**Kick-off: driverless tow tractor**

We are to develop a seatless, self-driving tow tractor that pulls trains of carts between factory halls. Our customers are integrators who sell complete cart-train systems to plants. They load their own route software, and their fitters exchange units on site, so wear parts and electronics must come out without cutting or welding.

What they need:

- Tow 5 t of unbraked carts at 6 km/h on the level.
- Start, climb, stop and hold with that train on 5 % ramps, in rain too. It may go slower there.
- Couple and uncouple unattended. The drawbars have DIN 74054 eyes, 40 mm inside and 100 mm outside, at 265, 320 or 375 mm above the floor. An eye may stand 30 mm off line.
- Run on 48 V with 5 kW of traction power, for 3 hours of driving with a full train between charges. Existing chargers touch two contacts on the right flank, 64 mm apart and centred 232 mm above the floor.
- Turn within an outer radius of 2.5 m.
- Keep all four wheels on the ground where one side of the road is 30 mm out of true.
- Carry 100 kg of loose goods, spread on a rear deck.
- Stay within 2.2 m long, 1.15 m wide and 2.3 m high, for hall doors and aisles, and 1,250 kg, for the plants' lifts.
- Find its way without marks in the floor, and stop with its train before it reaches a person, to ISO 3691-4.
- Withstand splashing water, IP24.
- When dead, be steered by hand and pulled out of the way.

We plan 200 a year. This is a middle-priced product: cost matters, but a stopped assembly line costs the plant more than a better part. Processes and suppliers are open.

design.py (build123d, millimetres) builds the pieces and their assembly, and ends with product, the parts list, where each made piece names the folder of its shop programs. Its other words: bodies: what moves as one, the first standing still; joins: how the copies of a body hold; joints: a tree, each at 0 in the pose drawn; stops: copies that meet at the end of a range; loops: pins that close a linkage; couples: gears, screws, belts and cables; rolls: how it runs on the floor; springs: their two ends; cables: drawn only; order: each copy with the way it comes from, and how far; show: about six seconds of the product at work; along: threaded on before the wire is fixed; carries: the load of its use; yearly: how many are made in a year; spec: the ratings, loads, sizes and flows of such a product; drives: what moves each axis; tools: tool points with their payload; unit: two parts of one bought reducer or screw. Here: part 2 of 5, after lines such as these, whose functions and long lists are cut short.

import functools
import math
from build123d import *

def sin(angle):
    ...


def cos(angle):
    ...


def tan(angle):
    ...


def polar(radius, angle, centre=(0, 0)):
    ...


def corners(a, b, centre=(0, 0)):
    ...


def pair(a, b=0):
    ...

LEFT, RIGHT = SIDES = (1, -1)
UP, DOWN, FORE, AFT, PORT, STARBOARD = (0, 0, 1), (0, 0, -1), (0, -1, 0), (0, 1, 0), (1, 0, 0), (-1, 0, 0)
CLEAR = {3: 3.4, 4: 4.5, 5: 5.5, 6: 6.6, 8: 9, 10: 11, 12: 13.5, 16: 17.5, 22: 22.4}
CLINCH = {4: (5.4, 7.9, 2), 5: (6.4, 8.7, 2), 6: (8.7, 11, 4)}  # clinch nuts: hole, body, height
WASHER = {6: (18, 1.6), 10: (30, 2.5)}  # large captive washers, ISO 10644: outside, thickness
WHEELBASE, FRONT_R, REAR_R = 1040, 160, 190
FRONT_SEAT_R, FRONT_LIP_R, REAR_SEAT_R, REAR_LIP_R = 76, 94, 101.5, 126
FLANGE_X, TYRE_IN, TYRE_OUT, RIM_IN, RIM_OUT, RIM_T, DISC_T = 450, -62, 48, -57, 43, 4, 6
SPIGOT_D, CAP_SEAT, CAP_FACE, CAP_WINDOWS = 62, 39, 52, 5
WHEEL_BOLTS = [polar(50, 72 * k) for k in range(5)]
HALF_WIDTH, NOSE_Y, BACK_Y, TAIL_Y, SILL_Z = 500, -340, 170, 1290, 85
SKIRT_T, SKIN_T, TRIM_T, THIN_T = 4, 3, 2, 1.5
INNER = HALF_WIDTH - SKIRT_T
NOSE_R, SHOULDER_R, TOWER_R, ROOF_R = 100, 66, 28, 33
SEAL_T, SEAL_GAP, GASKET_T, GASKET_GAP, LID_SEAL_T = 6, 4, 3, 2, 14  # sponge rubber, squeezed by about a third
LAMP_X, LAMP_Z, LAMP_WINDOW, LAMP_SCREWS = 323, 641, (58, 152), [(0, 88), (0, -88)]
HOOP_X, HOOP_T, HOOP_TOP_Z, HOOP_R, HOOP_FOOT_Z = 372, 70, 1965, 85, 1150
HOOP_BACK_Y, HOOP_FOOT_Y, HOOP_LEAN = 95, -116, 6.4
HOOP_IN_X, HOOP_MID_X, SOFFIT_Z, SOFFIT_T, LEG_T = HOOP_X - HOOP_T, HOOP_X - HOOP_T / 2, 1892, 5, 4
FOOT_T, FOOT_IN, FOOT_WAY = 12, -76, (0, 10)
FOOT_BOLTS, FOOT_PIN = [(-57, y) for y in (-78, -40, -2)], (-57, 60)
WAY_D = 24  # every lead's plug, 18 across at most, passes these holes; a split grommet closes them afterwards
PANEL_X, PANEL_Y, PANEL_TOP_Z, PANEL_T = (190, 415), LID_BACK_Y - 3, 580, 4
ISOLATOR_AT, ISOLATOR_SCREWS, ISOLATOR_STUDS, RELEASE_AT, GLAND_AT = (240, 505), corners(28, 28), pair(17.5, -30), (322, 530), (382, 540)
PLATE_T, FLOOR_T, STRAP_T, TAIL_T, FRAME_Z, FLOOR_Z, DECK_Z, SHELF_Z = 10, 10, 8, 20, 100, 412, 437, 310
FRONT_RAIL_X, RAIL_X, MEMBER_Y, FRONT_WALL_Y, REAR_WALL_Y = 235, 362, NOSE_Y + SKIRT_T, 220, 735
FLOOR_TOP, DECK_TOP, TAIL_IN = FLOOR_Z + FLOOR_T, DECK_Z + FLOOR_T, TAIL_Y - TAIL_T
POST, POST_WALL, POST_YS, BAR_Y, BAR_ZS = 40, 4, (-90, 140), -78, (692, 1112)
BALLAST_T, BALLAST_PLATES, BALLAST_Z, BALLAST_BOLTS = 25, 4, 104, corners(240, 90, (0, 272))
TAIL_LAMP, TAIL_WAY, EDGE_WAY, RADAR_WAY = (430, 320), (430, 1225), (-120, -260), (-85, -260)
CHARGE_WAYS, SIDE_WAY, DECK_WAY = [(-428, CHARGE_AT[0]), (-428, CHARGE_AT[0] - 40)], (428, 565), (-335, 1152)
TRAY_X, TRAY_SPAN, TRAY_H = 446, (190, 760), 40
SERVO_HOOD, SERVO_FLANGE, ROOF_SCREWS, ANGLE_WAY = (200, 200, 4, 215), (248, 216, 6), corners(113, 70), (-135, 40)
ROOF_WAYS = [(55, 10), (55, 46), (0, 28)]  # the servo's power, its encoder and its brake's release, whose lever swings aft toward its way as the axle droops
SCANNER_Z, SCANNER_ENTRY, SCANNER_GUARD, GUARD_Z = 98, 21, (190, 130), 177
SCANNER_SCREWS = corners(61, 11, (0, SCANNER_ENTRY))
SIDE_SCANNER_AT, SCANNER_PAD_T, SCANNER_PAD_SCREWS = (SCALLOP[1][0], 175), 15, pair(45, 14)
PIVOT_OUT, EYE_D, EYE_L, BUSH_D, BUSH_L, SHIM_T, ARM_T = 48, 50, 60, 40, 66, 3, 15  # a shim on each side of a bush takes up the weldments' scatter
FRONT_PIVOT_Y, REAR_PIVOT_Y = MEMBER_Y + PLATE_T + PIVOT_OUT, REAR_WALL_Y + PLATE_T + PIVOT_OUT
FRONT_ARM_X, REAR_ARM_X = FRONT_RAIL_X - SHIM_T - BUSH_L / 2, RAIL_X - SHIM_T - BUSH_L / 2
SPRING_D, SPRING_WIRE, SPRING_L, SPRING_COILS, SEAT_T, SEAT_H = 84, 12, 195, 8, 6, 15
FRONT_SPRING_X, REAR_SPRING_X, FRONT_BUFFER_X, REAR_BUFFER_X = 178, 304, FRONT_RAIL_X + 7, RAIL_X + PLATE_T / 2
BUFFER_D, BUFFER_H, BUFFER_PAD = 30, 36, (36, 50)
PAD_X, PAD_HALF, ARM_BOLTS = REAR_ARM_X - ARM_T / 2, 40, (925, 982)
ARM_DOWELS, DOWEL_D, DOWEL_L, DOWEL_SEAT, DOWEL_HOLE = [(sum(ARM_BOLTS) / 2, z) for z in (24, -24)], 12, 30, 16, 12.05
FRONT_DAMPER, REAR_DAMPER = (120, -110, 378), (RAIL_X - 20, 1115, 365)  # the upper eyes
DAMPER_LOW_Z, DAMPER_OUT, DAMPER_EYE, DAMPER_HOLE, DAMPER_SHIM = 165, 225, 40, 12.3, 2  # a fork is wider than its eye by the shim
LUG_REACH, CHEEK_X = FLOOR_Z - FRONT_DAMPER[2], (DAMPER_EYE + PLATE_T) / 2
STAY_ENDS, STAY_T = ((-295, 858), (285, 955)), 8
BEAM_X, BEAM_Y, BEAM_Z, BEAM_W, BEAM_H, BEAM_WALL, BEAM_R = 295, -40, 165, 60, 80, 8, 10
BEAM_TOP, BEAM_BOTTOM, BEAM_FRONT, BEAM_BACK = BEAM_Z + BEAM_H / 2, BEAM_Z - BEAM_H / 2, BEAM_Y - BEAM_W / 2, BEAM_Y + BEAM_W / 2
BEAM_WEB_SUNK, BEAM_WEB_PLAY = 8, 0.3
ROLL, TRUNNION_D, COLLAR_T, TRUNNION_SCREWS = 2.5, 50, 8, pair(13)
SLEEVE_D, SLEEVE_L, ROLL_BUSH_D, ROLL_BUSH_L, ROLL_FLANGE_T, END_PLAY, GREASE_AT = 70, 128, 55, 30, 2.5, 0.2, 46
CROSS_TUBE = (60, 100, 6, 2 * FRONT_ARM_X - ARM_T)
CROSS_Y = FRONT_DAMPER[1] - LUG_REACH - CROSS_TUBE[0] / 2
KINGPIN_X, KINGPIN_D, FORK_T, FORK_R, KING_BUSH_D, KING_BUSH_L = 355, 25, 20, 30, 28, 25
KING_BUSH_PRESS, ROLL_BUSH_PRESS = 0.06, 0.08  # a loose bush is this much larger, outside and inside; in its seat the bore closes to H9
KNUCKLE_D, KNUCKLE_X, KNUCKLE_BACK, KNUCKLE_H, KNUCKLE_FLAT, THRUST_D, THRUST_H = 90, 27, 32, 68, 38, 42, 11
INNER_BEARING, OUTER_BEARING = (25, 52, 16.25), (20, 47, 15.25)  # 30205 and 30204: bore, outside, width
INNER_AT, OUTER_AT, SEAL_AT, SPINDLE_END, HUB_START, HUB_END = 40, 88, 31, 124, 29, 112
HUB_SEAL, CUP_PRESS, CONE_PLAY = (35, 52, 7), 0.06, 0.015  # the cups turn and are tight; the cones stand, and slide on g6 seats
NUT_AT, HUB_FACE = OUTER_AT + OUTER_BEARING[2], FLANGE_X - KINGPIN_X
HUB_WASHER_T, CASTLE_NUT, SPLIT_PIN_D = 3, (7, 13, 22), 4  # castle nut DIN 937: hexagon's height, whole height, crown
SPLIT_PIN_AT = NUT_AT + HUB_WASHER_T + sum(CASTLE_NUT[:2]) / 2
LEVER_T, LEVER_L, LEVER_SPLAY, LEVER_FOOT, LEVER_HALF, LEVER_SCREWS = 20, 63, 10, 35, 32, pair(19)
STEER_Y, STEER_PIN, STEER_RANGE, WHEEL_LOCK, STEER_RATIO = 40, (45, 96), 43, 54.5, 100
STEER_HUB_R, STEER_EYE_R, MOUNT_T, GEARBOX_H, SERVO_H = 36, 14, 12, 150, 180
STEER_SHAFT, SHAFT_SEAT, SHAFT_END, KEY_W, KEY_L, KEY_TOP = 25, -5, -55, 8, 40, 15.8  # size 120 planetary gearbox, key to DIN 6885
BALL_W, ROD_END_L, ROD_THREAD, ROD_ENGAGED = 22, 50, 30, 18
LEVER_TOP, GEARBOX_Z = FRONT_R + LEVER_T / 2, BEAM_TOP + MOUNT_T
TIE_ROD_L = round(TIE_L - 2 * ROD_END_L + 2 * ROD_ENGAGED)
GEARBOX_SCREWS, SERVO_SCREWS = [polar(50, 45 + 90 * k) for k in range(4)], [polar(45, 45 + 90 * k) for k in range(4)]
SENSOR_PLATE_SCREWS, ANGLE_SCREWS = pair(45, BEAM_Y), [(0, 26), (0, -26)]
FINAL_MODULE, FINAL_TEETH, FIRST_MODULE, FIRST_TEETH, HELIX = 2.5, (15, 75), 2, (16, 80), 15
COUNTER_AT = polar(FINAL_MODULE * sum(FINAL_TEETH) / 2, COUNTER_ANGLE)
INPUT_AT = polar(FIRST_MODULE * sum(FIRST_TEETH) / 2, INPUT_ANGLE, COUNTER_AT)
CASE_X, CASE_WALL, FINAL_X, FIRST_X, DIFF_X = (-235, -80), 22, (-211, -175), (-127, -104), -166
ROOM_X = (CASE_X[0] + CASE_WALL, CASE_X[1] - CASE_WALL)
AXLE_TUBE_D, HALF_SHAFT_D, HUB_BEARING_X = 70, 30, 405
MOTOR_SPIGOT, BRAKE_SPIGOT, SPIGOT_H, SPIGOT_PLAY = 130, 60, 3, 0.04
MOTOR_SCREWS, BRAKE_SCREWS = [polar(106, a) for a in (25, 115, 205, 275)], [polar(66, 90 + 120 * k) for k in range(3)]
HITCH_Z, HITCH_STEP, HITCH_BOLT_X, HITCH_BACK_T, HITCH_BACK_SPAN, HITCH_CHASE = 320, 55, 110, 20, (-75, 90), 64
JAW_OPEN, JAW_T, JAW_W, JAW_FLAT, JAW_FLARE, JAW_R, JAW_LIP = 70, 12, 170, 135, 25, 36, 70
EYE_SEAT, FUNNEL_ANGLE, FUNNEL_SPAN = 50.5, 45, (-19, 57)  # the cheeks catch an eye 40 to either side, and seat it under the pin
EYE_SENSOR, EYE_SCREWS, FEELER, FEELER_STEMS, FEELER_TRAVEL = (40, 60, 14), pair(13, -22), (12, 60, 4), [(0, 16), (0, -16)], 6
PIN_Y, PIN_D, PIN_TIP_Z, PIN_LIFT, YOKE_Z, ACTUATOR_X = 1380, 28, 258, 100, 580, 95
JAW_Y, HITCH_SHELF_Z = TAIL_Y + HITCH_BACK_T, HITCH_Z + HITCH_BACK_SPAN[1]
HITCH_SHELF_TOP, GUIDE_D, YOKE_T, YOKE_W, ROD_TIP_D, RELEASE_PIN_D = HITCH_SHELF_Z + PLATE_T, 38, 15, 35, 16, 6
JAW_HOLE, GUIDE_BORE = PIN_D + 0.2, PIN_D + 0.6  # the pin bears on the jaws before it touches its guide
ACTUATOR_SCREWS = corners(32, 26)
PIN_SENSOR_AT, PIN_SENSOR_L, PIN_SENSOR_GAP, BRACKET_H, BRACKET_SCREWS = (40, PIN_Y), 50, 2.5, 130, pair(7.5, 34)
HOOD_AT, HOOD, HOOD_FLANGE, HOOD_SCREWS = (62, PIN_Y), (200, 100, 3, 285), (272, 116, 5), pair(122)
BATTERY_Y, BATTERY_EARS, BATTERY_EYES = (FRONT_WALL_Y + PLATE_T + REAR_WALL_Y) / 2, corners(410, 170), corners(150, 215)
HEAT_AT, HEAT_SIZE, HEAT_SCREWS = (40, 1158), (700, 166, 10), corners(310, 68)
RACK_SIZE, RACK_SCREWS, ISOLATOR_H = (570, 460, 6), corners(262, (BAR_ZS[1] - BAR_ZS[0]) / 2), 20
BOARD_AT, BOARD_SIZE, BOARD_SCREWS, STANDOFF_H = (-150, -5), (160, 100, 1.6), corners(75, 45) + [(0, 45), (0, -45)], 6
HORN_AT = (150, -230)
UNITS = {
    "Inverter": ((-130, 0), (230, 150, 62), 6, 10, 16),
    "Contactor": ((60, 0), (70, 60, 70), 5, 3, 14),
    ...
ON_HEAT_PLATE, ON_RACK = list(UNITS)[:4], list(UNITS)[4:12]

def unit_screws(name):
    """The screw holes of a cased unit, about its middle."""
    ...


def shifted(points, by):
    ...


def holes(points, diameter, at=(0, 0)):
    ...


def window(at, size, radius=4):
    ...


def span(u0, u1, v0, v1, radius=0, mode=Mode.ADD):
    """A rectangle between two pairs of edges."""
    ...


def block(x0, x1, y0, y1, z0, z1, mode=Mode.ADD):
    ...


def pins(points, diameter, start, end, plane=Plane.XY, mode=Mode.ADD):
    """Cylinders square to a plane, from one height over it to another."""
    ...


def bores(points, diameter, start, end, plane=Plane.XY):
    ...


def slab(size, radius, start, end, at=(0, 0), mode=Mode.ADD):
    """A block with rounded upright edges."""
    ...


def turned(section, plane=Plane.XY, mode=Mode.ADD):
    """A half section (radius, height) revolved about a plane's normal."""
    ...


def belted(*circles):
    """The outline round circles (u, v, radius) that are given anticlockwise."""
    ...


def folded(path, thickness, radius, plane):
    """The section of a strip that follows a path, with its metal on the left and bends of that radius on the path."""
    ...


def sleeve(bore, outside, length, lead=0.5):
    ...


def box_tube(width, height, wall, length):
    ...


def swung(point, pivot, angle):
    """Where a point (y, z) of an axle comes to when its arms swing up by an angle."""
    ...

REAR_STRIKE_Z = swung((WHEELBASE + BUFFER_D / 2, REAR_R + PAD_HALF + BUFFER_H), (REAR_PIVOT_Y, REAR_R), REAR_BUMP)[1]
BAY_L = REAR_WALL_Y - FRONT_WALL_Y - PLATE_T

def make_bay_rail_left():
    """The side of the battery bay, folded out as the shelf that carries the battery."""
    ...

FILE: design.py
def make_bay_rail_right():
    with BuildPart() as rail:
        add(mirror(make_bay_rail_left(), Plane.YZ, mode=Mode.PRIVATE))
        bores(shifted(CHARGE_WAYS, (0, -BATTERY_Y)), WAY_D, SHELF_Z - FLOOR_T, SHELF_Z)
    return rail.part


def make_scanner_pad():
    """Brings a side scanner out to just behind the skirt; it is screwed on from inside the battery bay."""
    with BuildPart() as pad:
        with BuildSketch(Plane.YZ):
            span(-75, 75, -45, 30, 6)
            holes([(u, -v) for u, v in SCANNER_SCREWS], 6)
            holes(SCANNER_PAD_SCREWS, 8)
        extrude(amount=SCANNER_PAD_T)
    return pad.part


def make_scanner_guard():
    """A roof over the rear scanner, which takes a drawbar that misses the jaws."""
    with BuildPart() as guard:
        with BuildSketch() as plan:
            span(-SCANNER_GUARD[0] / 2, SCANNER_GUARD[0] / 2, 0, SCANNER_GUARD[1])
            fillet(plan.vertices().group_by(Axis.Y)[-1], 60)
        extrude(amount=PLATE_T)
    return guard.part


def make_cable_tray():
    """Carries the harness along a skirt, clear of the battery's way out."""
    with BuildPart() as tray:
        section = folded([(TRAY_X, DECK_TOP + TRAY_H), (TRAY_X, DECK_TOP), (INNER, DECK_TOP)], TRIM_T, 2 * TRIM_T, Plane.XZ)
        extrude(section, amount=(TRAY_SPAN[1] - TRAY_SPAN[0]) / 2, both=True)
    return tray.part


def make_bay_floor():
    with BuildPart() as floor:
        with BuildSketch():
            Rectangle(2 * RAIL_X, BAY_L)
            holes(corners(320, 210), 20)  # drains
        extrude(amount=FLOOR_T)
    return floor.part


def make_rear_rail():
    with BuildPart() as rail:
        with BuildSketch(Plane.YZ):
            span(REAR_WALL_Y + PLATE_T, TAIL_IN, FRAME_Z, DECK_Z)
            span(985, 1150, 0, REAR_STRIKE_Z + PLATE_T, 25, Mode.SUBTRACT)
            holes([(REAR_PIVOT_Y, REAR_R)], 16.3)
            holes([REAR_DAMPER[1:]], DAMPER_HOLE)
        extrude(amount=PLATE_T)
    return rail.part


def make_pivot_lug():
    """Welded on a mandrel through both rails' holes; a shim on each side of the bush takes up what is left."""
    with BuildPart() as lug:
        with BuildSketch(Plane.YZ):
            belted((0, 0, 26), (-PIVOT_OUT, 42, 0), (-PIVOT_OUT, -42, 0))
            holes([(0, 0)], 16.3)
        extrude(amount=PLATE_T / 2, both=True)
    return lug.part


def make_tower_floor():
    with BuildPart() as floor:
        with BuildSketch() as plan:
            span(-INNER, INNER, MEMBER_Y, FRONT_WALL_Y + PLATE_T)
            fillet(plan.vertices().group_by(Axis.Y)[0], NOSE_R - SKIRT_T)
            window((0, STEER_Y), (180, 170), 20)
            holes([EDGE_WAY, RADAR_WAY, ANGLE_WAY], WAY_D)
            holes(pair(FRONT_SPRING_X, BEAM_Y), 8)
            holes([HORN_AT], 8)
            holes(unit_screws("Inertial unit"), 4, UNITS["Inertial unit"][0])
        extrude(amount=FLOOR_T)
    return floor.part


def make_servo_hood():
    """Welded tight over the floor's window: the steering servo moves inside it, and road spray stays out of the tower."""
    with BuildPart() as hood:
        box_tube(*SERVO_HOOD)
    return hood.part


def servo_frame(hole):
    """The outline that the hood's flange and its gasket share."""
    width, depth, wall, _ = SERVO_HOOD
    RectangleRounded(*SERVO_FLANGE[:2], 10)
    window((0, 0), (width - 2 * wall, depth - 2 * wall), wall)
    holes(ROOF_SCREWS, hole)


def make_servo_flange():
    with BuildPart() as flange:
        with BuildSketch():
            servo_frame(6)
        extrude(amount=SERVO_FLANGE[2])
    return flange.part


def make_roof_gasket():
    with BuildPart() as gasket:
        with BuildSketch():
            servo_frame(CLEAR[6])
        extrude(amount=-GASKET_T)
    return gasket.part


def make_servo_roof():
    """Four wing screws free it, behind the tower's door; the servo's plugs and screws then lie open, and the servo lifts out."""
    with BuildPart() as roof:
        with BuildSketch():
            RectangleRounded(*SERVO_FLANGE[:2], 10)
            holes(ROOF_SCREWS, CLEAR[6])
            holes(ROOF_WAYS, WAY_D)
        extrude(amount=SKIN_T)
    return roof.part


def make_switch_panel():
    """Brings the battery's isolator and the release of both brakes out to the tail, where a hand reaches them with the lid on."""
    with BuildPart() as plate:
        with BuildSketch(Plane.XZ) as outline:
            span(*PANEL_X, DECK_TOP, PANEL_TOP_Z)
            fillet(outline.vertices().group_by(Axis.Y)[-1], 10)
            holes([ISOLATOR_AT], 51)
            holes(ISOLATOR_SCREWS, CLEAR[5], ISOLATOR_AT)
            holes([RELEASE_AT], CLEAR[22])
            holes([GLAND_AT], 12.3)
        extrude(amount=PANEL_T)
    return plate.part


def make_rear_deck():
    with BuildPart() as deck:
        with BuildSketch():
            span(-INNER, INNER, REAR_WALL_Y, TAIL_IN)
            span(-250, 250, 795, 1062, 30, Mode.SUBTRACT)
            holes(pair(REAR_SPRING_X, WHEELBASE), 8)
            holes(HEAT_SCREWS, 8, HEAT_AT)
            holes(pair(*TAIL_WAY) + [DECK_WAY], WAY_D)
        extrude(amount=FLOOR_T)
    return deck.part


def make_tail_plate():
    """Five rows of tapped holes set the hitch 265, 320 or 375 above the road. The leads of hitch and scanner pass through it right behind them."""
    with BuildPart() as plate:
        with BuildSketch(Plane.XZ):
            span(-INNER, INNER, SILL_Z + 8, 456)
            holes([p for k in range(-2, 3) for p in pair(HITCH_BOLT_X, HITCH_Z + k * HITCH_STEP)], 16)
            holes(BALLAST_BOLTS, 16)
            holes(SCANNER_SCREWS, 6, (0, SCANNER_Z))
            holes([(0, SCANNER_Z + SCANNER_ENTRY)] + [(0, HITCH_Z + k * HITCH_STEP) for k in (-1, 0, 1)], WAY_D)
            for at in pair(*TAIL_LAMP):
                window(at, LAMP_WINDOW)
                holes(LAMP_SCREWS, CLEAR[4], at)
        extrude(amount=-TAIL_T)
    return plate.part


def make_ballast_shelf():
    """The ballast stands on it, and is then bolted to the tail plate."""
    with BuildPart() as shelf:
        with BuildSketch():
            span(-RAIL_X, RAIL_X, -BALLAST_PLATES * BALLAST_T, 0)
        extrude(amount=-PLATE_T)
    return shelf.part


def make_ballast_plate():
    with BuildPart() as plate:
        with BuildSketch(Plane.XZ):
            span(10 - RAIL_X, RAIL_X - 10, BALLAST_Z, DECK_Z - 5, 25)
            holes(BALLAST_BOLTS, CLEAR[16])
            with Locations((0, HITCH_Z)):
                SlotOverall(2 * HITCH_STEP + 40, 40, rotation=90, mode=Mode.SUBTRACT)  # for the lifting hook, and then for the hitch's leads
            with Locations((0, BALLAST_Z)):
                SlotOverall(2 * (SCANNER_Z + SCANNER_ENTRY - BALLAST_Z) + 40, 40, rotation=90, mode=Mode.SUBTRACT)  # for the scanner's lead
        extrude(amount=BALLAST_T)
    return plate.part


TOWER_POST = (POST, POST, POST_WALL, HOOP_FOOT_Z - PLATE_T - FLOOR_TOP)
VENT_Z = 40 - TOWER_POST[3] / 2


def make_tower_post():
    with BuildPart() as post:
        box_tube(*TOWER_POST)
        bores([(0, VENT_Z)], 5, 0, POST, Plane.YZ)
    return post.part


def make_tower_bar():
    with BuildPart() as bar:
        with BuildSketch(Plane.XZ):
            Rectangle(2 * HOOP_MID_X - POST, POST)
            holes(pair(RACK_SCREWS[0][0]), 6)
        extrude(amount=PLATE_T)
    return bar.part


def make_head_plate():
    with BuildPart() as plate:
        with BuildSketch():
            span(FOOT_IN, HOOP_T / 2, HOOP_FOOT_Y, POST_YS[1] + POST / 2 + 4, 4)
            holes(FOOT_BOLTS, 10)
            holes([FOOT_PIN], 8)
            holes([FOOT_WAY], 38)
        extrude(amount=PLATE_T / 2, both=True)
    return plate.part


# ---------------------------------------------------------------- suspension

EYE_SECTION = sleeve(BUSH_D, EYE_D, EYE_L, 1)
SEAT_SECTION = [(CLEAR[8] / 2, 0), (44.5, 0), (45, 0.5), (45, SEAT_T - 0.5), (44.5, SEAT_T), (29, SEAT_T), (29, SEAT_H - 3), (26, SEAT_H), (CLEAR[8] / 2, SEAT_H)]


def make_arm_eye():
    with BuildPart() as eye:
        turned(EYE_SECTION)
    return eye.part


def make_front_arm():
    """Carries the cross tube; its finger lies under the beam, and ends the beam's roll."""
    front, back, half = CROSS_Y - CROSS_TUBE[0] / 2 - 8, CROSS_Y + CROSS_TUBE[0] / 2 + 8, CROSS_TUBE[1] / 2 + 8
    finger = BEAM_Z - BEAM_H / 2 / cos(ROLL) - (FRONT_ARM_X + ARM_T / 2) * tan(ROLL)
    outline = [(front, BEAM_Z - half), (back, 88), (BEAM_Y, 88), (BEAM_Y, finger), (BEAM_FRONT - 6, finger), (back, 140), (back, BEAM_Z + half), (front, BEAM_Z + half)]
    with BuildPart() as arm:
        with BuildSketch(Plane.YZ):
            outline = shifted(outline, (-FRONT_PIVOT_Y, -FRONT_R))
            belted((0, 0, 40), (*outline[0], 0), (*outline[-1], 0))
            Polygon(*outline, align=None)
            holes([(0, 0)], EYE_D + 0.4)
        extrude(amount=ARM_T / 2, both=True)
    return arm.part


def make_cross_tube():
    """Joins both front arms into a swing frame."""
    with BuildPart() as tube:
        with BuildSketch(Plane.YZ):
            width, height, wall, length = CROSS_TUBE
            RectangleRounded(width, height, 2 * wall)
            RectangleRounded(width - 2 * wall, height - 2 * wall, wall, mode=Mode.SUBTRACT)
        extrude(amount=length / 2, both=True)
        bores([(0, 0)], SLEEVE_D + 0.3, -width, width, Plane.XZ)
    return tube.part


SLEEVE_SECTION = sleeve(ROLL_BUSH_D, SLEEVE_D, SLEEVE_L, 1)


def make_pendulum_sleeve():
    """Holds the trunnion's two bushes, with the grease between them."""
    with BuildPart() as tube:
        turned(SLEEVE_SECTION)
        bores([(0, GREASE_AT)], 6, 0, SLEEVE_D, Plane.XZ)
    return tube.part


JOURNAL_R, TRUNNION_END, TRUNNION_TAP = TRUNNION_D / 2 - 0.04, COLLAR_T + SLEEVE_L + 2 * ROLL_FLANGE_T + END_PLAY, 20
TRUNNION_SECTION = [(0, -BEAM_W - 6), (TRUNNION_D / 2 - 1, -BEAM_W - 6), (TRUNNION_D / 2, -BEAM_W - 5), (TRUNNION_D / 2, 0), (SLEEVE_D / 2, 0), (SLEEVE_D / 2, COLLAR_T),
                    (JOURNAL_R + 1, COLLAR_T), (JOURNAL_R, COLLAR_T + 2), (JOURNAL_R, TRUNNION_END - 1), (JOURNAL_R - 1, TRUNNION_END), (0, TRUNNION_END)]


def make_trunnion():
    """Welded through the middle of the front beam, which rolls on it and so keeps all four wheels on the road."""
    with BuildPart() as pin:
        turned(TRUNNION_SECTION)
        bores(TRUNNION_SCREWS, 10, TRUNNION_END - TRUNNION_TAP, TRUNNION_END)
        bores(TRUNNION_SCREWS, 8.5, TRUNNION_END - TRUNNION_TAP - 4, TRUNNION_END)
    return pin.part


def make_trunnion_plate():
    with BuildPart() as plate:
        with BuildSketch():
            Circle(SLEEVE_D / 2)
            holes(TRUNNION_SCREWS, CLEAR[10])
        extrude(amount=PLATE_T)
    return plate.part


def damper_cheek(reach):
    """One side of a damper's fork, welded on with the bolt through both."""
    with BuildPart() as cheek:
        with BuildSketch(Plane.YZ):
            belted((0, 0, 17), (22, reach, 0), (-22, reach, 0))
            holes([(0, 0)], DAMPER_HOLE)
        extrude(amount=PLATE_T / 2, both=True)
    return cheek.part


def make_damper_lug():
    return damper_cheek(LUG_REACH)


def make_damper_hanger():
    """With the rear rail, it forks a rear damper's upper eye."""
    return damper_cheek(DECK_Z - REAR_DAMPER[2])


def make_rear_arm():
    """Two dowels carry the axle's torque; the bolts clamp bare faces."""
    with BuildPart() as arm:
        with BuildSketch(Plane.YZ):
            span(0, ARM_BOLTS[1] + 22 - REAR_PIVOT_Y, -PAD_HALF, PAD_HALF)
            Circle(PAD_HALF)
            holes([(0, 0)], EYE_D + 0.4)
            holes([(y - REAR_PIVOT_Y, 0) for y in ARM_BOLTS], CLEAR[16])
            holes(ARM_DOWELS, DOWEL_HOLE, (-REAR_PIVOT_Y, 0))
        extrude(amount=ARM_T / 2, both=True)
    return arm.part


def make_stay_tab():
    with BuildPart() as tab:
        with BuildSketch():
            root = -PAD_X - STAY_ENDS[0][0]
            belted((0, 0, 20), (root, 22, 0), (root, -22, 0))
            holes([(0, 0)], 12)
        extrude(amount=ARM_T)
    return tab.part


def make_lateral_stay():
    """Runs from the right arm to the axle's left end, and takes the side loads."""
    with BuildPart() as stay:
        with BuildSketch():
            belted((*STAY_ENDS[0], 18), (*STAY_ENDS[1], 18))
            holes(STAY_ENDS, CLEAR[12])
        extrude(amount=STAY_T)
    return stay.part


def make_spring_seat():
    with BuildPart() as seat:
        turned(SEAT_SECTION)
    return seat.part


def make_front_spring():
    with BuildPart() as spring:
        pins([(0, 0)], SPRING_D, 0, SPRING_L)
        bores([(0, 0)], SPRING_D - 2 * SPRING_WIRE, 0, SPRING_L)
    return spring.part


def make_rear_spring():
    """As the front one where it sits, but longer when free."""
    return make_front_spring()


# ---------------------------------------------------------------- front axle and steering

BEAM_HOLES = [(FRONT_SPRING_X, 1), (FRONT_BUFFER_X, 1), (SENSOR_PLATE_SCREWS[0][0], -1)]  # M8: x, top or bottom


def make_front_beam():
    with BuildPart() as beam:
        with BuildSketch(Plane.YZ):
            RectangleRounded(BEAM_W, BEAM_H, BEAM_R)
            RectangleRounded(BEAM_W - 2 * BEAM_WALL, BEAM_H - 2 * BEAM_WALL, BEAM_R - BEAM_WALL, mode=Mode.SUBTRACT)
        extrude(amount=BEAM_X, both=True)
        for x, way in BEAM_HOLES:
            bores(pair(x), 8, 0, way * BEAM_H)
        bores([(0, 0)], TRUNNION_D + 0.3, -BEAM_W, BEAM_W, Plane.XZ)
    return beam.part


def make_beam_web():
    """Sunk in each end of the beam and fillet-welded all round, it keeps the tube square under the fork. The beam's tapped holes vent it."""
    with BuildPart() as web:
        slab([side - 2 * BEAM_WALL - BEAM_WEB_PLAY for side in (BEAM_W, BEAM_H)], BEAM_R - BEAM_WALL, -PLATE_T, 0)
    return web.part


def make_fork_plate():
    """Above and below each end of the beam; the kingpin's holes are reamed in line after welding."""
    root, end = 258 - KINGPIN_X, BEAM_X - KINGPIN_X
    with BuildPart() as fork:
        with BuildSketch():
            belted((0, 0, FORK_R), (root, BEAM_Y + BEAM_W / 2 - 10, 0), (root, BEAM_Y - BEAM_W / 2 + 10, 0), (end + 15, BEAM_Y - BEAM_W / 2 + 10, 0))
            holes([(0, 0)], KINGPIN_D)
        extrude(amount=FORK_T / 2, both=True)
        bores([(0, 0)], 8, 0, FORK_R, Plane.YZ)
    return fork.part


KINGPIN_L, KINGPIN_R = BEAM_H + 2 * FORK_T, KINGPIN_D / 2 - 0.025
LOCK_GROOVE = (KINGPIN_L - FORK_T / 2 - 4.5, KINGPIN_L - FORK_T / 2 + 4.5, 11)  # from, to, radius
KINGPIN_SECTION = [(0, 0), (KINGPIN_R - 1, 0), (KINGPIN_R, 1), (KINGPIN_R, LOCK_GROOVE[0]), (LOCK_GROOVE[2], LOCK_GROOVE[0]), (LOCK_GROOVE[2], LOCK_GROOVE[1]),
                   (KINGPIN_R, LOCK_GROOVE[1]), (KINGPIN_R, KINGPIN_L), (15.5, KINGPIN_L), (15.5, KINGPIN_L + 4), (14.5, KINGPIN_L + 5), (0, KINGPIN_L + 5)]


def make_kingpin():
    with BuildPart() as pin:
        turned(KINGPIN_SECTION)
    return pin.part


INNER_CONE_R, OUTER_CONE_R = (INNER_BEARING[0] - CONE_PLAY) / 2, (OUTER_BEARING[0] - CONE_PLAY) / 2
SPINDLE_SECTION = [(0, -KNUCKLE_BACK), (KNUCKLE_D / 2 - 1, -KNUCKLE_BACK), (KNUCKLE_D / 2, 1 - KNUCKLE_BACK), (KNUCKLE_D / 2, KNUCKLE_X - 1), (KNUCKLE_D / 2 - 1, KNUCKLE_X),
                   (17.5, KNUCKLE_X), (17.5, INNER_AT - 1), (16.5, INNER_AT), (INNER_CONE_R, INNER_AT), (INNER_CONE_R, INNER_AT + 17), (OUTER_CONE_R, OUTER_AT - 2),
                   (OUTER_CONE_R, NUT_AT - 1.5), (9, NUT_AT - 0.5), (8, NUT_AT - 0.5), (8, SPINDLE_END - 1.2), (6.8, SPINDLE_END), (0, SPINDLE_END)]
LEVER_TAP, NIPPLE_TAP = 18, 9
LEVER_SEAT = Plane((0, KNUCKLE_FLAT, 0), (cos(LEVER_SPLAY), -sin(LEVER_SPLAY), 0), (sin(LEVER_SPLAY), cos(LEVER_SPLAY), 0))


def make_knuckle():
    """Stub axle and kingpin boss from one bar; the right one is the same piece, turned over. Grease enters between the bushes, and leaves through the thrust bearing."""
    with BuildPart() as knuckle:
        turned(SPINDLE_SECTION, Plane.YZ)
        block(-KNUCKLE_BACK, SPINDLE_END, -KNUCKLE_D, KNUCKLE_D, -KNUCKLE_H / 2, KNUCKLE_H / 2, Mode.INTERSECT)
        split(bisect_by=LEVER_SEAT, keep=Keep.BOTTOM)
        bores([(0, 0)], KING_BUSH_D, -KNUCKLE_H, KNUCKLE_H)
        for s in SIDES:
            turned([(0, 0), (KING_BUSH_D / 2 + 0.5, 0), (KING_BUSH_D / 2, -0.5), (0, -0.5)], Plane((0, 0, s * KNUCKLE_H / 2), z_dir=(0, 0, s)), Mode.SUBTRACT)
        bores(LEVER_SCREWS, 10, -LEVER_TAP, 0, LEVER_SEAT)
        bores(LEVER_SCREWS, 8.5, -LEVER_TAP - 4, 0, LEVER_SEAT)
        bores([(0, 0)], 6, -KNUCKLE_BACK, NIPPLE_TAP - KNUCKLE_BACK, Plane.YZ)
        bores([(0, 0)], 5, -KNUCKLE_BACK, 0, Plane.YZ)
        for plane in (Plane.XY, Plane.XZ):  # two holes for the split pin set the bearings in steps of 0.125
            bores([(SPLIT_PIN_AT, 0)], SPLIT_PIN_D, -10, 10, plane)
    return knuckle.part


def make_steering_lever():
    """A long foot and a short neck, of heat-treated steel."""
    with BuildPart() as lever:
        with BuildSketch() as plan:
            span(-LEVER_HALF, LEVER_HALF, 0, LEVER_FOOT)
            span(-9, 9, 0, LEVER_L)
            fillet(plan.vertices().group_by(Axis.Y)[1].sort_by(Axis.X)[1:3], 2)
            chamfer(plan.vertices().group_by(Axis.Y)[0], 5)  # clears the hub
            with Locations((0, LEVER_L)):
                Circle(10.5)
            holes([(0, LEVER_L)], 12.2)
        extrude(amount=LEVER_T / 2, both=True)
        bores(LEVER_SCREWS, CLEAR[10], -LEVER_FOOT, 0, Plane.XZ)
    return lever.part


def make_lock_stop():
    """Welded behind the beam: at full lock the inner lever's foot lies against it, so that a kerb's blow doesn't reach the tie rod."""
    foot = [swung(tuple(LEVER_SEAT.from_local_coords((-LEVER_HALF, 0, w)))[:2], (0, 0), WHEEL_LOCK) for w in (12, LEVER_FOOT - 2)]
    with BuildPart() as stop:
        with BuildSketch():
            Polygon((BEAM_X - KINGPIN_X - 4, BEAM_BACK), *foot, (BEAM_X - KINGPIN_X - 50, BEAM_BACK), align=None)
        extrude(amount=LEVER_T / 2, both=True)
    return stop.part


INNER_SEAT, OUTER_SEAT = (INNER_BEARING[1] - CUP_PRESS) / 2, (OUTER_BEARING[1] - CUP_PRESS) / 2
HUB_SECTION = [(26.5, HUB_START), (33, HUB_START), (34, HUB_START + 1), (34, HUB_FACE - 16), (38, HUB_FACE - 12), (63, HUB_FACE - 12), (64, HUB_FACE - 11), (64, HUB_FACE - 1), (63, HUB_FACE),
               (SPIGOT_D / 2 - 0.05, HUB_FACE), (SPIGOT_D / 2 - 0.05, HUB_END - 1), (SPIGOT_D / 2 - 1, HUB_END), (24, HUB_END), (OUTER_SEAT, HUB_END - 0.5), (OUTER_SEAT, OUTER_AT), (21, OUTER_AT),
               (21, INNER_AT + INNER_BEARING[2]), (INNER_SEAT, INNER_AT + INNER_BEARING[2]), (INNER_SEAT, HUB_START + 0.5)]


def make_front_hub():
    with BuildPart() as hub:
        turned(HUB_SECTION)
        bores(WHEEL_BOLTS, 12, HUB_FACE - 12, HUB_FACE)
    return hub.part


GREASE_TOP = HUB_FACE + CAP_SEAT
GREASE_SECTION = [(19, HUB_END - 7), (23, HUB_END - 7), (OUTER_SEAT + 0.04, HUB_END - 6), (OUTER_SEAT + 0.04, HUB_END), (26, HUB_END), (26, GREASE_TOP - 2), (24, GREASE_TOP), (3, GREASE_TOP),
                  (3, SPINDLE_END + 2), (19, SPINDLE_END + 2)]


def make_grease_cap():
    with BuildPart() as cap:
        turned(GREASE_SECTION)
    return cap.part


def make_gearbox_mount():
    with BuildPart() as mount:
        with BuildSketch():
            span(-68, 68, BEAM_Y - BEAM_W / 2 + 12 - STEER_Y, 66, 10)
            holes([(0, 0)], 80.3)
            holes(GEARBOX_SCREWS, CLEAR[10])
        extrude(amount=MOUNT_T)
    return mount.part

ARM_HUB_L, ARM_HUB_R = GEARBOX_Z + SHAFT_SEAT - LEVER_TOP + LEVER_T, 22
ARM_HUB_SECTION = [(STEER_SHAFT / 2 + 0.5, 0), (ARM_HUB_R - 0.5, 0), (ARM_HUB_R, 0.5), (ARM_HUB_R, LEVER_T), (24, LEVER_T), (24, ARM_HUB_L - 1), (23, ARM_HUB_L),
                   (STEER_SHAFT / 2 + 0.5, ARM_HUB_L), (STEER_SHAFT / 2, ARM_HUB_L - 0.5), (STEER_SHAFT / 2, 0.5)]


def make_arm_hub():
    """Takes the whole length of the gearbox's key; bore and keyway are finished after welding."""
    with BuildPart() as hub:
        turned(ARM_HUB_SECTION)
        block(0, KEY_TOP, -KEY_W / 2, KEY_W / 2, 0, ARM_HUB_L, Mode.SUBTRACT)
    return hub.part


def make_centre_arm():
    with BuildPart() as arm:
        with BuildSketch():
            belted((0, 0, STEER_HUB_R), *[(*eye, STEER_EYE_R) for eye in pair(*STEER_PIN)])
            holes([(0, 0)], 2 * ARM_HUB_R + 0.3)
            holes(pair(*STEER_PIN), 12.2)
        extrude(amount=LEVER_T / 2, both=True)
    return arm.part


TIE_SECTION = [(0, 0), (4.8, 0), (6, 1.2), (6, ROD_THREAD), (8, ROD_THREAD + 2), (8, TIE_ROD_L - ROD_THREAD - 2), (6, TIE_ROD_L - ROD_THREAD), (6, TIE_ROD_L - 1.2), (4.8, TIE_ROD_L), (0, TIE_ROD_L)]


def make_tie_rod():
    """The toe is set by half turns of a rod end, and held by the jam nuts."""
    with BuildPart() as rod:
        turned(TIE_SECTION)
    return rod.part


def make_sensor_plate():
    """Under the beam: carries and shields the angle sensor."""
    with BuildPart() as plate:
        with BuildSketch():
            span(-60, 60, BEAM_Y - 18, STEER_Y + 42, 12)
            holes(SENSOR_PLATE_SCREWS, CLEAR[8])
            holes(ANGLE_SCREWS, 4, (0, STEER_Y))
        extrude(amount=STRAP_T)
    return plate.part


# ---------------------------------------------------------------- hitch


def make_hitch_back():
    """The leads of actuator and pin sensor rise in its chase, behind the eye sensor and the upper jaw."""
    with BuildPart() as back:
        with BuildSketch(Plane.XZ):
            span(-HITCH_BOLT_X - 28, HITCH_BOLT_X + 28, *HITCH_BACK_SPAN, 5)
            with Locations((0, HITCH_CHASE / 2)):
                SlotCenterToCenter(HITCH_CHASE, WAY_D, rotation=90, mode=Mode.SUBTRACT)
            holes(corners(HITCH_BOLT_X, HITCH_STEP), CLEAR[16])
            holes(EYE_SCREWS, 5)
        extrude(amount=-HITCH_BACK_T)
    return back.part


def make_jaw_plate():
    """The upper and the lower jaw; their lips flare to lead the drawbar's eye in."""
    with BuildPart() as jaw:
        extrude(folded([(0, 0), (JAW_FLAT, 0), polar(JAW_LIP, JAW_FLARE, (JAW_FLAT, 0))], JAW_T, JAW_R + JAW_T, Plane.YZ), amount=JAW_W / 2, both=True)
        fillet(jaw.edges().filter_by(lambda edge: abs(edge.length - JAW_T) < 0.001).sort_by(Axis.Y)[-2:], 15)
        bores([(0, PIN_Y - JAW_Y)], JAW_HOLE, 0, JAW_T)
    return jaw.part


def make_jaw_cheek():
    """One side of the V between the jaws: it leads the eye in sideways, stops it, and takes the trailers' push."""
    with BuildPart() as cheek:
        with BuildSketch():
            span(*FUNNEL_SPAN, -JAW_OPEN / 2, JAW_OPEN / 2)
        extrude(amount=PLATE_T / 2, both=True)
    return cheek.part


def make_hitch_shelf():
    with BuildPart() as shelf:
        with BuildSketch():
            span(HOOD_AT[0] - HOOD_FLANGE[0] / 2, HOOD_AT[0] + HOOD_FLANGE[0] / 2, TAIL_Y + 14, PIN_Y + HOOD_FLANGE[1] / 2, 8)
            holes([(0, PIN_Y)], GUIDE_D)
            holes(ACTUATOR_SCREWS, 6, (ACTUATOR_X, PIN_Y))
            holes(HOOD_SCREWS, 6, HOOD_AT)
            holes(BRACKET_SCREWS, 5, PIN_SENSOR_AT)
            holes([PIN_SENSOR_AT], WAY_D)
        extrude(amount=PLATE_T)
    return shelf.part


GUIDE_SECTION = [(GUIDE_BORE / 2 + 0.6, -PLATE_T), (GUIDE_D / 2 - 0.5, -PLATE_T), (GUIDE_D / 2 + 0.04, 1 - PLATE_T), (GUIDE_D / 2 + 0.04, 0), (22, 0), (22, 69), (21, 70),
                 (GUIDE_BORE / 2 + 1, 70), (GUIDE_BORE / 2, 69), (GUIDE_BORE / 2, 0.6 - PLATE_T)]


def make_pin_guide():
    with BuildPart() as guide:
        turned(GUIDE_SECTION)
    return guide.part


PIN_L, PIN_R, PIN_TAP = YOKE_Z - PIN_TIP_Z, PIN_D / 2 - 0.05, 20
PIN_SECTION = [(0, 0), (PIN_R - 5, 0), (PIN_R, 12), (PIN_R, PIN_L - 1), (PIN_R - 1, PIN_L), (0, PIN_L)]


def make_hitch_pin():
    with BuildPart() as pin:
        turned(PIN_SECTION)
        bores([(0, 0)], 10, PIN_L - PIN_TAP, PIN_L)
        bores([(0, 0)], 8.5, PIN_L - PIN_TAP - 5, PIN_L)
    return pin.part


def make_yoke():
    """With the release pin drawn, it comes off the actuator's rod, and is the handle that lifts the hitch pin."""
    with BuildPart() as yoke:
        with BuildSketch():
            belted((0, 0, YOKE_W / 2), (ACTUATOR_X + 6, 0, YOKE_W / 2))
            holes([(0, 0)], CLEAR[10])
            holes([(ACTUATOR_X, 0)], ROD_TIP_D + 0.3)
        extrude(amount=YOKE_T)
        bores([(ACTUATOR_X, YOKE_T / 2)], RELEASE_PIN_D + 0.1, -YOKE_W, YOKE_W, Plane.XZ)
    return yoke.part


def make_sensor_bracket():
    """Holds a sensor under the yoke, which it sees only when the pin is through the lower jaw."""
    with BuildPart() as bracket:
        extrude(folded([(-14, BRACKET_H), (19, BRACKET_H), (19, 0), (44, 0)], SKIN_T, 2 * SKIN_T, Plane.YZ), amount=14, both=True)
        bores([(0, 0)], 12.3, BRACKET_H, BRACKET_H + SKIN_T)
        bores(BRACKET_SCREWS, CLEAR[5], 0, SKIN_T)
    return bracket.part


def make_hood_tube():
    """Shuts fingers and rain out of the yoke's whole stroke; two wing screws free it."""
    with BuildPart() as tube:
        box_tube(*HOOD)
    return tube.part


def make_hood_top():
    with BuildPart() as top:
        slab(HOOD[:2], 2 * HOOD[2], 0, SKIN_T)
    return top.part


def make_hood_flange():
    width, depth, wall, _ = HOOD
    with BuildPart() as flange:
        with BuildSketch():
            RectangleRounded(*HOOD_FLANGE[:2], 8)
            window((0, 0), (width - 2 * wall, depth - 2 * wall), wall)
            holes(HOOD_SCREWS, CLEAR[6])
        extrude(amount=HOOD_FLANGE[2])
    return flange.part


# ---------------------------------------------------------------- wheel caps


FRONT_CAP_R, REAR_CAP_R, CAP_WALL, CAP_DISH = FRONT_LIP_R + 1, REAR_LIP_R + 1, 3, 0.76


def cap_dome(radius, inset=0):
    """All under a cap's show face, or under its inside: a crowned ring round a slightly domed middle."""
    dish, top = CAP_DISH * radius, CAP_FACE - inset
    with BuildPart(mode=Mode.PRIVATE) as dome:
        with BuildSketch(Plane.XZ):
            with BuildLine():
                ThreePointArc((radius - 1.1 * inset, RIM_OUT), (radius - 9 - inset / 3, top + 0.5), (dish + inset / 4, top - 3))
                ThreePointArc((dish + inset / 4, top - 3), (dish / 2, top - 1), (14, top))
                Polyline((14, top), (0, top), (0, RIM_OUT), (radius - 1.1 * inset, RIM_OUT))
            make_face()
        revolve(axis=Axis.Z)
    return dome.part


def make_wheel_cap(radius):
    """A shell with five swirled windows, and a boss for its screw."""
    with BuildPart() as cap:
        add(cap_dome(radius))
        add(cap_dome(radius, CAP_WALL), mode=Mode.SUBTRACT)
        turned([(0, CAP_SEAT), (6.9, CAP_SEAT), (7.1, CAP_FACE - 4), (9, CAP_FACE - 2), (0, CAP_FACE - 2)])
        turned([(0, CAP_SEAT), (CLEAR[6] / 2, CAP_SEAT), (CLEAR[6] / 2, CAP_FACE - 3.42), (6.7, CAP_FACE), (0, CAP_FACE)], mode=Mode.SUBTRACT)
        with BuildSketch() as windows:
            with BuildSketch(mode=Mode.PRIVATE) as one:
                with BuildLine():
                    ThreePointArc(polar(0.7 * radius, 0), polar(0.7 * radius, 22), polar(0.7 * radius, 44))
                    Polyline(polar(0.7 * radius, 44), polar(0.27 * radius, -10), polar(0.7 * radius, 0))
                make_face()
                fillet(one.vertices(), 0.035 * radius)
            with PolarLocations(0, CAP_WINDOWS):
                add(one.sketch)
        extrude(amount=2 * CAP_FACE, mode=Mode.SUBTRACT)
    return cap.part


def make_front_cap():
    return make_wheel_cap(FRONT_CAP_R)


def make_rear_cap():
    return make_wheel_cap(REAR_CAP_R)


# ---------------------------------------------------------------- carriers of the electrics


def make_heat_plate():
    with BuildPart() as plate:
        with BuildSketch():
            RectangleRounded(*HEAT_SIZE[:2], 8)
            holes(HEAT_SCREWS, CLEAR[8])
            for name in ON_HEAT_PLATE:
                holes(unit_screws(name), UNITS[name][2], UNITS[name][0])
        extrude(amount=HEAT_SIZE[2])
    return plate.part


def make_electronics_plate():
    with BuildPart() as plate:
        with BuildSketch():
            RectangleRounded(*RACK_SIZE[:2], 10)
            holes(RACK_SCREWS, CLEAR[6])
            holes(BOARD_SCREWS, 4.2, BOARD_AT)
            for name in ON_RACK:
                holes(unit_screws(name), UNITS[name][2], UNITS[name][0])
        extrude(amount=-RACK_SIZE[2])
    return plate.part


def make_control_board():
    with BuildPart() as board:
        with BuildSketch():
            Rectangle(*BOARD_SIZE[:2])
            holes(BOARD_SCREWS, 3.2)
        extrude(amount=BOARD_SIZE[2])
    return board.part


# ---------------------------------------------------------------- standard parts

FLATS = {8: 13, 10: 16, 12: 18, 16: 24, 22: 27}


def hexagon(flats, start, end, mode=Mode.ADD):
    with BuildSketch(Plane.XY.offset(start)) as section:
        RegularPolygon(flats / 2, 6, major_radius=False)
    extrude(section.sketch, amount=end - start, mode=mode)


def shank(d, length):
    return [(0, -length), (d / 2 - 0.5, -length), (d / 2, 0.5 - length), (d / 2, 0)]


@functools.cache
def make_cap_screw(d, length):
    r = {4: 3.5, 5: 4.25, 6: 5, 8: 6.5, 10: 8}[d]
    with BuildPart() as screw:
        turned(shank(d, length) + [(r, 0), (r, 0.9 * d), (r - 0.1 * d, d), (0, d)])
        hexagon({4: 3, 5: 4, 6: 5, 8: 6, 10: 8}[d], 0.45 * d, d, Mode.SUBTRACT)
    return screw.part


def make_washer_screw(d, length):
    """A socket screw with a large captive washer."""
    outside, thickness = WASHER[d]
    with BuildPart() as screw:
        with Locations((0, 0, thickness)):
            add(make_cap_screw(d, length))
        pins([(0, 0)], outside, 0, thickness)
    return screw.part


@functools.cache
def make_button_screw(d, length):
    r, k = {3: (2.8, 2.4), 4: (3.8, 2.2), 5: (4.75, 2.75), 6: (5.25, 3.3)}[d]
    with BuildPart() as screw:
        turned(shank(d, length) + [(r, 0), (r, 0.15 * k), (0.8 * r, 0.65 * k), (0.45 * r, k), (0, k)])
        hexagon(0.6 * d, 0.4 * k, k, Mode.SUBTRACT)
    return screw.part


@functools.cache
def make_sunk_screw(length):
    with BuildPart() as screw:
        turned(shank(6, length)[:3] + [(3, -3.72), (6.7, 0), (0, 0)])
        hexagon(4, -2.6, 0, Mode.SUBTRACT)
    return screw.part


@functools.cache
def make_hex_bolt(d, length):
    with BuildPart() as bolt:
        turned(shank(d, length) + [(0, 0)])
        hexagon(FLATS[d], 0, 0.625 * d)
    return bolt.part


@functools.cache
def make_nut(d, height, collar=0):
    with BuildPart() as nut:
        hexagon(FLATS[d], 0, height)
        if collar:
            pins([(0, 0)], 0.9 * FLATS[d], height, height + collar)
        bores([(0, 0)], d, 0, height + collar)
    return nut.part


def make_castle_nut():
    body, height, crown = CASTLE_NUT
    with BuildPart() as nut:
        hexagon(FLATS[16], 0, body)
        pins([(0, 0)], crown, body, height)
        bores([(0, 0)], 16, 0, height)
        with PolarLocations(0, 3, 90, 180):
            block(-crown, crown, -SPLIT_PIN_D / 2 - 0.25, SPLIT_PIN_D / 2 + 0.25, body, height, Mode.SUBTRACT)
    return nut.part


def make_split_pin():
    """Along Y, with its eye on the nut's crown and its legs spread beyond it."""
    reach, wire = CASTLE_NUT[2] / 2, SPLIT_PIN_D - 0.3
    with BuildPart() as pin:
        pins([(0, 0)], wire, -reach - 1.5, reach + 1, Plane.XZ)
        with BuildSketch():
            with Locations((0, reach + wire)):
                Circle(wire)
                Circle(wire / 2, mode=Mode.SUBTRACT)
            for s in SIDES:
                belted((s * 0.8, -reach - 0.9, 0.8), (s * 3, -reach - 5.5, 0.8))
        extrude(amount=1.2, both=True)
    return pin.part


@functools.cache
def make_clinch_nut(d):
    hole, body, height = CLINCH[d]
    with BuildPart() as nut:
        turned([(d / 2, -0.9), (hole / 2, -0.9), (hole / 2, 0), (body / 2, 0), (body / 2, height), (d / 2, height)])
    return nut.part


def make_set_screw(d, length):
    with BuildPart() as screw:
        turned(shank(d, length) + [(0, 0)])
        hexagon(d / 2, -0.45 * d, 0, Mode.SUBTRACT)
    return screw.part


def make_wing_screw():
    with BuildPart() as screw:
        turned(shank(6, 12) + [(6, 0), (5, 8), (0, 8)])
        with BuildSketch(Plane.YZ):
            for s in SIDES:
                belted((s * 3, 4, 3), (s * 11, 11, 5))
        extrude(amount=1.2, both=True)
    return screw.part


def make_pin(d, length, lead):
    """Dowels and weld studs."""
    with BuildPart() as pin:
        turned([(0, 0), (d / 2, 0), (d / 2, length - lead), (d / 2 - lead, length), (0, length)])
    return pin.part


def make_release_pin():
    r = RELEASE_PIN_D / 2 - 0.025
    with BuildPart() as pin:
        turned([(0, -YOKE_W - 7), (r - 0.5, -YOKE_W - 7), (r, -YOKE_W - 6), (r, 0), (6, 0), (6, 14), (10, 17), (10, 20), (3, 20), (3, 24), (0, 24)])
        with Locations(*[(s * (r - 0.7), 0, -YOKE_W - 1.3) for s in SIDES]):
            Sphere(1.2)
    return pin.part


NIPPLE_THREAD = 5.5


def make_grease_nipple():
    with BuildPart() as nipple:
        turned(shank(6, NIPPLE_THREAD) + [(2.4, 0), (2.4, 6), (3.25, 7.5), (2, 10), (0, 10)])
        hexagon(7, 0, 3)
    return nipple.part


def make_roll_bush():
    r, s = (TRUNNION_D + ROLL_BUSH_PRESS) / 2, (ROLL_BUSH_D + ROLL_BUSH_PRESS) / 2
    with BuildPart() as bush:
        turned([(r + 1.5, 0), (SLEEVE_D / 2, 0), (SLEEVE_D / 2, ROLL_FLANGE_T), (s, ROLL_FLANGE_T), (s, ROLL_BUSH_L - 1), (s - 0.5, ROLL_BUSH_L), (r, ROLL_BUSH_L), (r, 2.5)])
    return bush.part


def make_thrust_seal():
    """A V-ring, stretched over the lower race and shut in between knuckle and fork, on which its lip runs."""
    r = THRUST_D / 2
    with BuildPart() as seal:
        turned([(r - 0.6, 0), (r + 3, 0), (r + 5, 6), (r + 2, 6.8), (r + 5, THRUST_H - 0.5), (r + 4.2, THRUST_H + 0.3), (r + 0.3, 7.4), (r - 0.6, 7)])
    return seal.part


@functools.cache
def make_seal_strip(length, width, thickness):
    with BuildPart() as strip:
        block(-length / 2, length / 2, -width, 0, 0, thickness)
    return strip.part


@functools.cache
def make_ring(bore, outside, length):
    """Bushes, standoffs and sleeves."""
    with BuildPart() as ring:
        turned(sleeve(bore, outside, length, min(0.5, (outside - bore) / 8)))
    return ring.part


@functools.cache
def make_ball_bearing(bore, outside, width):
    r, s = bore / 2, outside / 2
    a, b = r + 0.3 * (s - r), s - 0.3 * (s - r)
    with BuildPart() as bearing:
        turned([(r, 0), (a, 0), (a, 1), (b, 1), (b, 0), (s, 0), (s, width), (b, width), (b, width - 1), (a, width - 1), (a, width), (r, width)])
    return bearing.part


@functools.cache
def make_bearing_cone(bore, outside, width):
    """The inner ring of a tapered roller bearing, with its rollers; its back face is at z = 0."""
    r, s = bore / 2, outside / 2
    with BuildPart() as cone:
        turned([(r, 0), (r + 6, 0), (r + 6, 2), (s - 5, 2), (s - 3.02, 3.25), (s - 5.52, width - 3), (r + 4, width - 3), (r + 4, width - 1.25), (r, width - 1.25)])
    return cone.part


@functools.cache
def make_bearing_cup(bore, outside, width):
    s = outside / 2
    with BuildPart() as cup:
        turned([(s - 3, 3.25), (s, 3.25), (s, width), (s - 5.5, width), (s - 5.5, width - 3)])
    return cup.part


def make_lip_seal(bore, outside, width):
    r, s = bore / 2, outside / 2
    with BuildPart() as seal:
        turned([(r + 0.5, 0), (s + 0.1, 0), (s + 0.1, width), (s - 2, width), (s - 2, 2), (r + 2.5, 2), (r + 2, width - 1), (r - 0.3, width - 1)])
    return seal.part


@functools.cache
def make_bobbin(diameter, height, thread, stud, tapped_top=True):
    """A rubber mount or buffer with a stud below."""
    r = diameter / 2
    with BuildPart() as bobbin:
        turned(shank(thread, stud) + [(r, 0), (r, 3), (r - 2, height / 2), (r, height - 3), (r, height), (0, height)])
        if tapped_top:
            bores([(0, 0)], thread, height - 1.6 * thread, height)
    return bobbin.part


def make_rod_end():
    with BuildPart() as end:
        Cylinder(16, 12)
        pins([(0, 0)], 17.5, 13, ROD_END_L, Plane.YZ)
        Sphere(11.05, mode=Mode.SUBTRACT)
        bores([(0, 0)], 12, ROD_END_L - 24, ROD_END_L, Plane.YZ)
    return end.part


def make_rod_end_ball():
    with BuildPart() as ball:
        Sphere(11)
        Cylinder(8.5, BALL_W)
        bores([(0, 0)], 12.05, -BALL_W, BALL_W)
    return ball.part


PISTON_Z = 140  # at full droop the piston's rebound buffer lies against the tube's head


def droop(pivot, damper):
    """The angle by which an axle swings down until its dampers are fully out."""
    low, top = (damper[1], DAMPER_LOW_Z), damper[1:]
    a, b = math.dist(pivot, low), math.dist(pivot, top)
    return math.degrees(math.acos((a * a + b * b - DAMPER_OUT**2) / (2 * a * b)) - math.acos((a * a + b * b - math.dist(low, top) ** 2) / (2 * a * b)))


def damper_eye():
    pins([(0, 0)], 28, 0.2 - DAMPER_EYE / 2, DAMPER_EYE / 2 - 0.2, Plane.YZ)
    bores([(0, 0)], 18.08, -DAMPER_EYE, DAMPER_EYE, Plane.YZ)


def make_damper_tube():
    with BuildPart() as tube:
        turned([(0, 11), (7, 11), (7, 18), (18, 22), (18, PISTON_Z + 10), (6.05, PISTON_Z + 10), (6.05, PISTON_Z), (14, PISTON_Z), (14, 28), (0, 28)])
        damper_eye()
    return tube.part


def make_damper_rod():
    piston = PISTON_Z - DAMPER_OUT
    with BuildPart() as rod:
        turned([(0, -11), (6, -11), (6, piston), (13.95, piston), (13.95, piston - 14), (0, piston - 14)])
        damper_eye()
    return rod.part


# ---------------------------------------------------------------- wheels


def make_rim(seat, lip):
    with BuildPart() as rim:
        turned([(SPIGOT_D / 2 + 0.05, 0), (seat - RIM_T, 0), (seat - RIM_T, RIM_IN), (lip, RIM_IN), (lip, RIM_IN + RIM_T), (seat, RIM_IN + RIM_T), (seat, RIM_OUT - RIM_T),
                (lip, RIM_OUT - RIM_T), (lip, RIM_OUT), (seat - RIM_T, RIM_OUT), (seat - RIM_T, DISC_T), (SPIGOT_D / 2 + 0.05, DISC_T)])
        bores(WHEEL_BOLTS, CLEAR[12], 0, DISC_T)
    return rim.part


def make_tyre(seat, lip, radius, lugs):
    middle = (TYRE_IN + TYRE_OUT) / 2
    with BuildPart() as tyre:
        with BuildSketch(Plane.XZ) as section:
            Polygon((seat, RIM_IN + RIM_T), (lip + 2, RIM_IN + RIM_T), (lip + 12, TYRE_IN), (radius, TYRE_IN), (radius, TYRE_OUT), (lip + 12, TYRE_OUT),
                    (lip + 2, RIM_OUT - RIM_T), (seat, RIM_OUT - RIM_T), align=None)
            fillet(section.vertices().group_by(Axis.X)[-1], 26)
            with Locations((radius, middle - 15), (radius, middle + 15)):
                Rectangle(12, 6, mode=Mode.SUBTRACT)
            with Locations(*[(r, z) for r in (lip + 18, radius - 32) for z in (TYRE_IN, TYRE_OUT)]):
                Rectangle(3, 3, mode=Mode.SUBTRACT)
        revolve(axis=Axis.Z)
        with PolarLocations(radius, lugs), Locations((0, 0, middle - 44), (0, 0, middle + 44)):
            Box(20, 7, 30, mode=Mode.SUBTRACT)
    return tyre.part


# ---------------------------------------------------------------- transaxle with motor and brake


def make_axle_housing():
    (wall_in, wall_out), eye = ROOM_X, (REAR_DAMPER[1] - WHEELBASE, DAMPER_LOW_Z - REAR_R)
    with BuildPart() as housing:
        with BuildSketch(Plane.YZ.offset(CASE_X[0])):
            belted((0, 0, 109), (*COUNTER_AT, 95), (*INPUT_AT, 40))
        extrude(amount=CASE_X[1] - CASE_X[0])
        pins([INPUT_AT], 236, wall_out, CASE_X[1], Plane.YZ)
        pins([(0, 0)], AXLE_TUBE_D, -HUB_BEARING_X, HUB_BEARING_X, Plane.YZ)
        for s in SIDES:
            pins([(0, 0)], 86, s * (HUB_BEARING_X - 10), s * (FLANGE_X - 16), Plane.YZ)
            block(s * 268, s * PAD_X, ARM_BOLTS[0] - 22 - WHEELBASE, 45, -PAD_HALF, PAD_HALF)
            block(s * 268, s * 346, -33, 45, -PAD_HALF, PAD_HALF)
            block(s * (RAIL_X - DAMPER_EYE - DAMPER_SHIM - PLATE_T), s * (RAIL_X + PLATE_T), 20, eye[0] + 17, eye[1] - 17, eye[1] + 17)  # the damper's fork
            block(s * (RAIL_X - DAMPER_EYE - DAMPER_SHIM), s * RAIL_X, eye[0] - 24, eye[0] + 17, eye[1] - 17, eye[1] + 17, Mode.SUBTRACT)
            bores([eye], DAMPER_HOLE, s * 300, s * (RAIL_X + PLATE_T), Plane.YZ)
            pins([(s * REAR_BUFFER_X, 0)], BUFFER_D + 2, 20, PAD_HALF)
            bores(shifted(ARM_DOWELS, (-WHEELBASE, 0)), DOWEL_D, s * (PAD_X - DOWEL_SEAT), s * PAD_X, Plane.YZ)
        pins([(CASE_X[0] + 40, COUNTER_AT[0])], 16, COUNTER_AT[1] + 90, COUNTER_AT[1] + 108)  # breather
        pins([(-60, -65)], 22, CASE_X[0] - 8, CASE_X[0], Plane.YZ)  # drain plug
        with BuildSketch(Plane.YZ.offset(wall_in)):
            belted((0, 0, 100), (*COUNTER_AT, 86), (*INPUT_AT, 25))
        extrude(amount=wall_out - wall_in, mode=Mode.SUBTRACT)
        bores([(0, 0)], 46, -FLANGE_X, FLANGE_X, Plane.YZ)
        for at, seat in (((0, 0), 68), (COUNTER_AT, 52), (INPUT_AT, 47)):
            bores([at], seat, wall_in - 15, wall_out + 15, Plane.YZ)
        bores([INPUT_AT], 32, wall_out, CASE_X[1], Plane.YZ)
        bores([INPUT_AT], MOTOR_SPIGOT + SPIGOT_PLAY, CASE_X[1] - SPIGOT_H - 0.5, CASE_X[1], Plane.YZ)
        for s in SIDES:
            bores([(0, 0)], 72, s * HUB_BEARING_X, s * FLANGE_X, Plane.YZ)
        tapped_holes(AXLE_TAPS)
    return housing.part


def taps(d, depth, way, *points):
    """Tapped holes of a bought unit: thread, mouth, floor."""
    return [(d, Vector(p), Vector(p) + Vector(way) * depth) for p in points]


def tapped_holes(listed):
    for d, mouth, floor in listed:
        bores([(0, 0)], d, 0, (floor - mouth).length, Plane(mouth, z_dir=floor - mouth))


AXLE_TAPS = taps(10, 21, STARBOARD, *[(CASE_X[1], *p) for p in shifted(MOTOR_SCREWS, INPUT_AT)]) + taps(12, 21, UP, (STAY_ENDS[1][0], STAY_ENDS[1][1] - WHEELBASE, -PAD_HALF))
for side in SIDES:
    AXLE_TAPS += taps(16, 30, (-side, 0, 0), *[(side * PAD_X, y - WHEELBASE, 0) for y in ARM_BOLTS])
    AXLE_TAPS += taps(8, 12, DOWN, (side * REAR_SPRING_X, 0, PAD_HALF), (side * REAR_BUFFER_X, 0, PAD_HALF))
FLANGE_TAPS = taps(12, 12, DOWN, *[(*p, 0) for p in WHEEL_BOLTS]) + taps(6, 12, DOWN, (0, 0, CAP_SEAT))


def helical_gear(module, teeth, reach, phase, hand):
    """Involute teeth about Z, between two heights, with one tooth at the angle phase."""
    pitch = module * teeth / 2
    base, tip, root = pitch * cos(20), pitch + 0.95 * module, pitch - 1.25 * module

    def half(radius):
        pressure = math.acos(min(base / radius, 1))
        return math.degrees((math.pi / 2 - 0.12) / teeth + tan(20) - math.radians(20) - math.tan(pressure) + pressure)

    outline = []
    for k in range(teeth):
        middle = phase + 360 * k / teeth
        outline += [polar(r, middle - half(r)) for r in (root, pitch, tip)] + [polar(r, middle + half(r)) for r in (tip, pitch, root)]
    width = reach[1] - reach[0]
    section = Face(Wire.make_polygon([(*p, reach[0]) for p in outline]))
    add(Solid.extrude_linear_with_rotation(section, (0, 0, reach[0]), (0, 0, width), hand * math.degrees(width * tan(HELIX) / pitch)), clean=False)
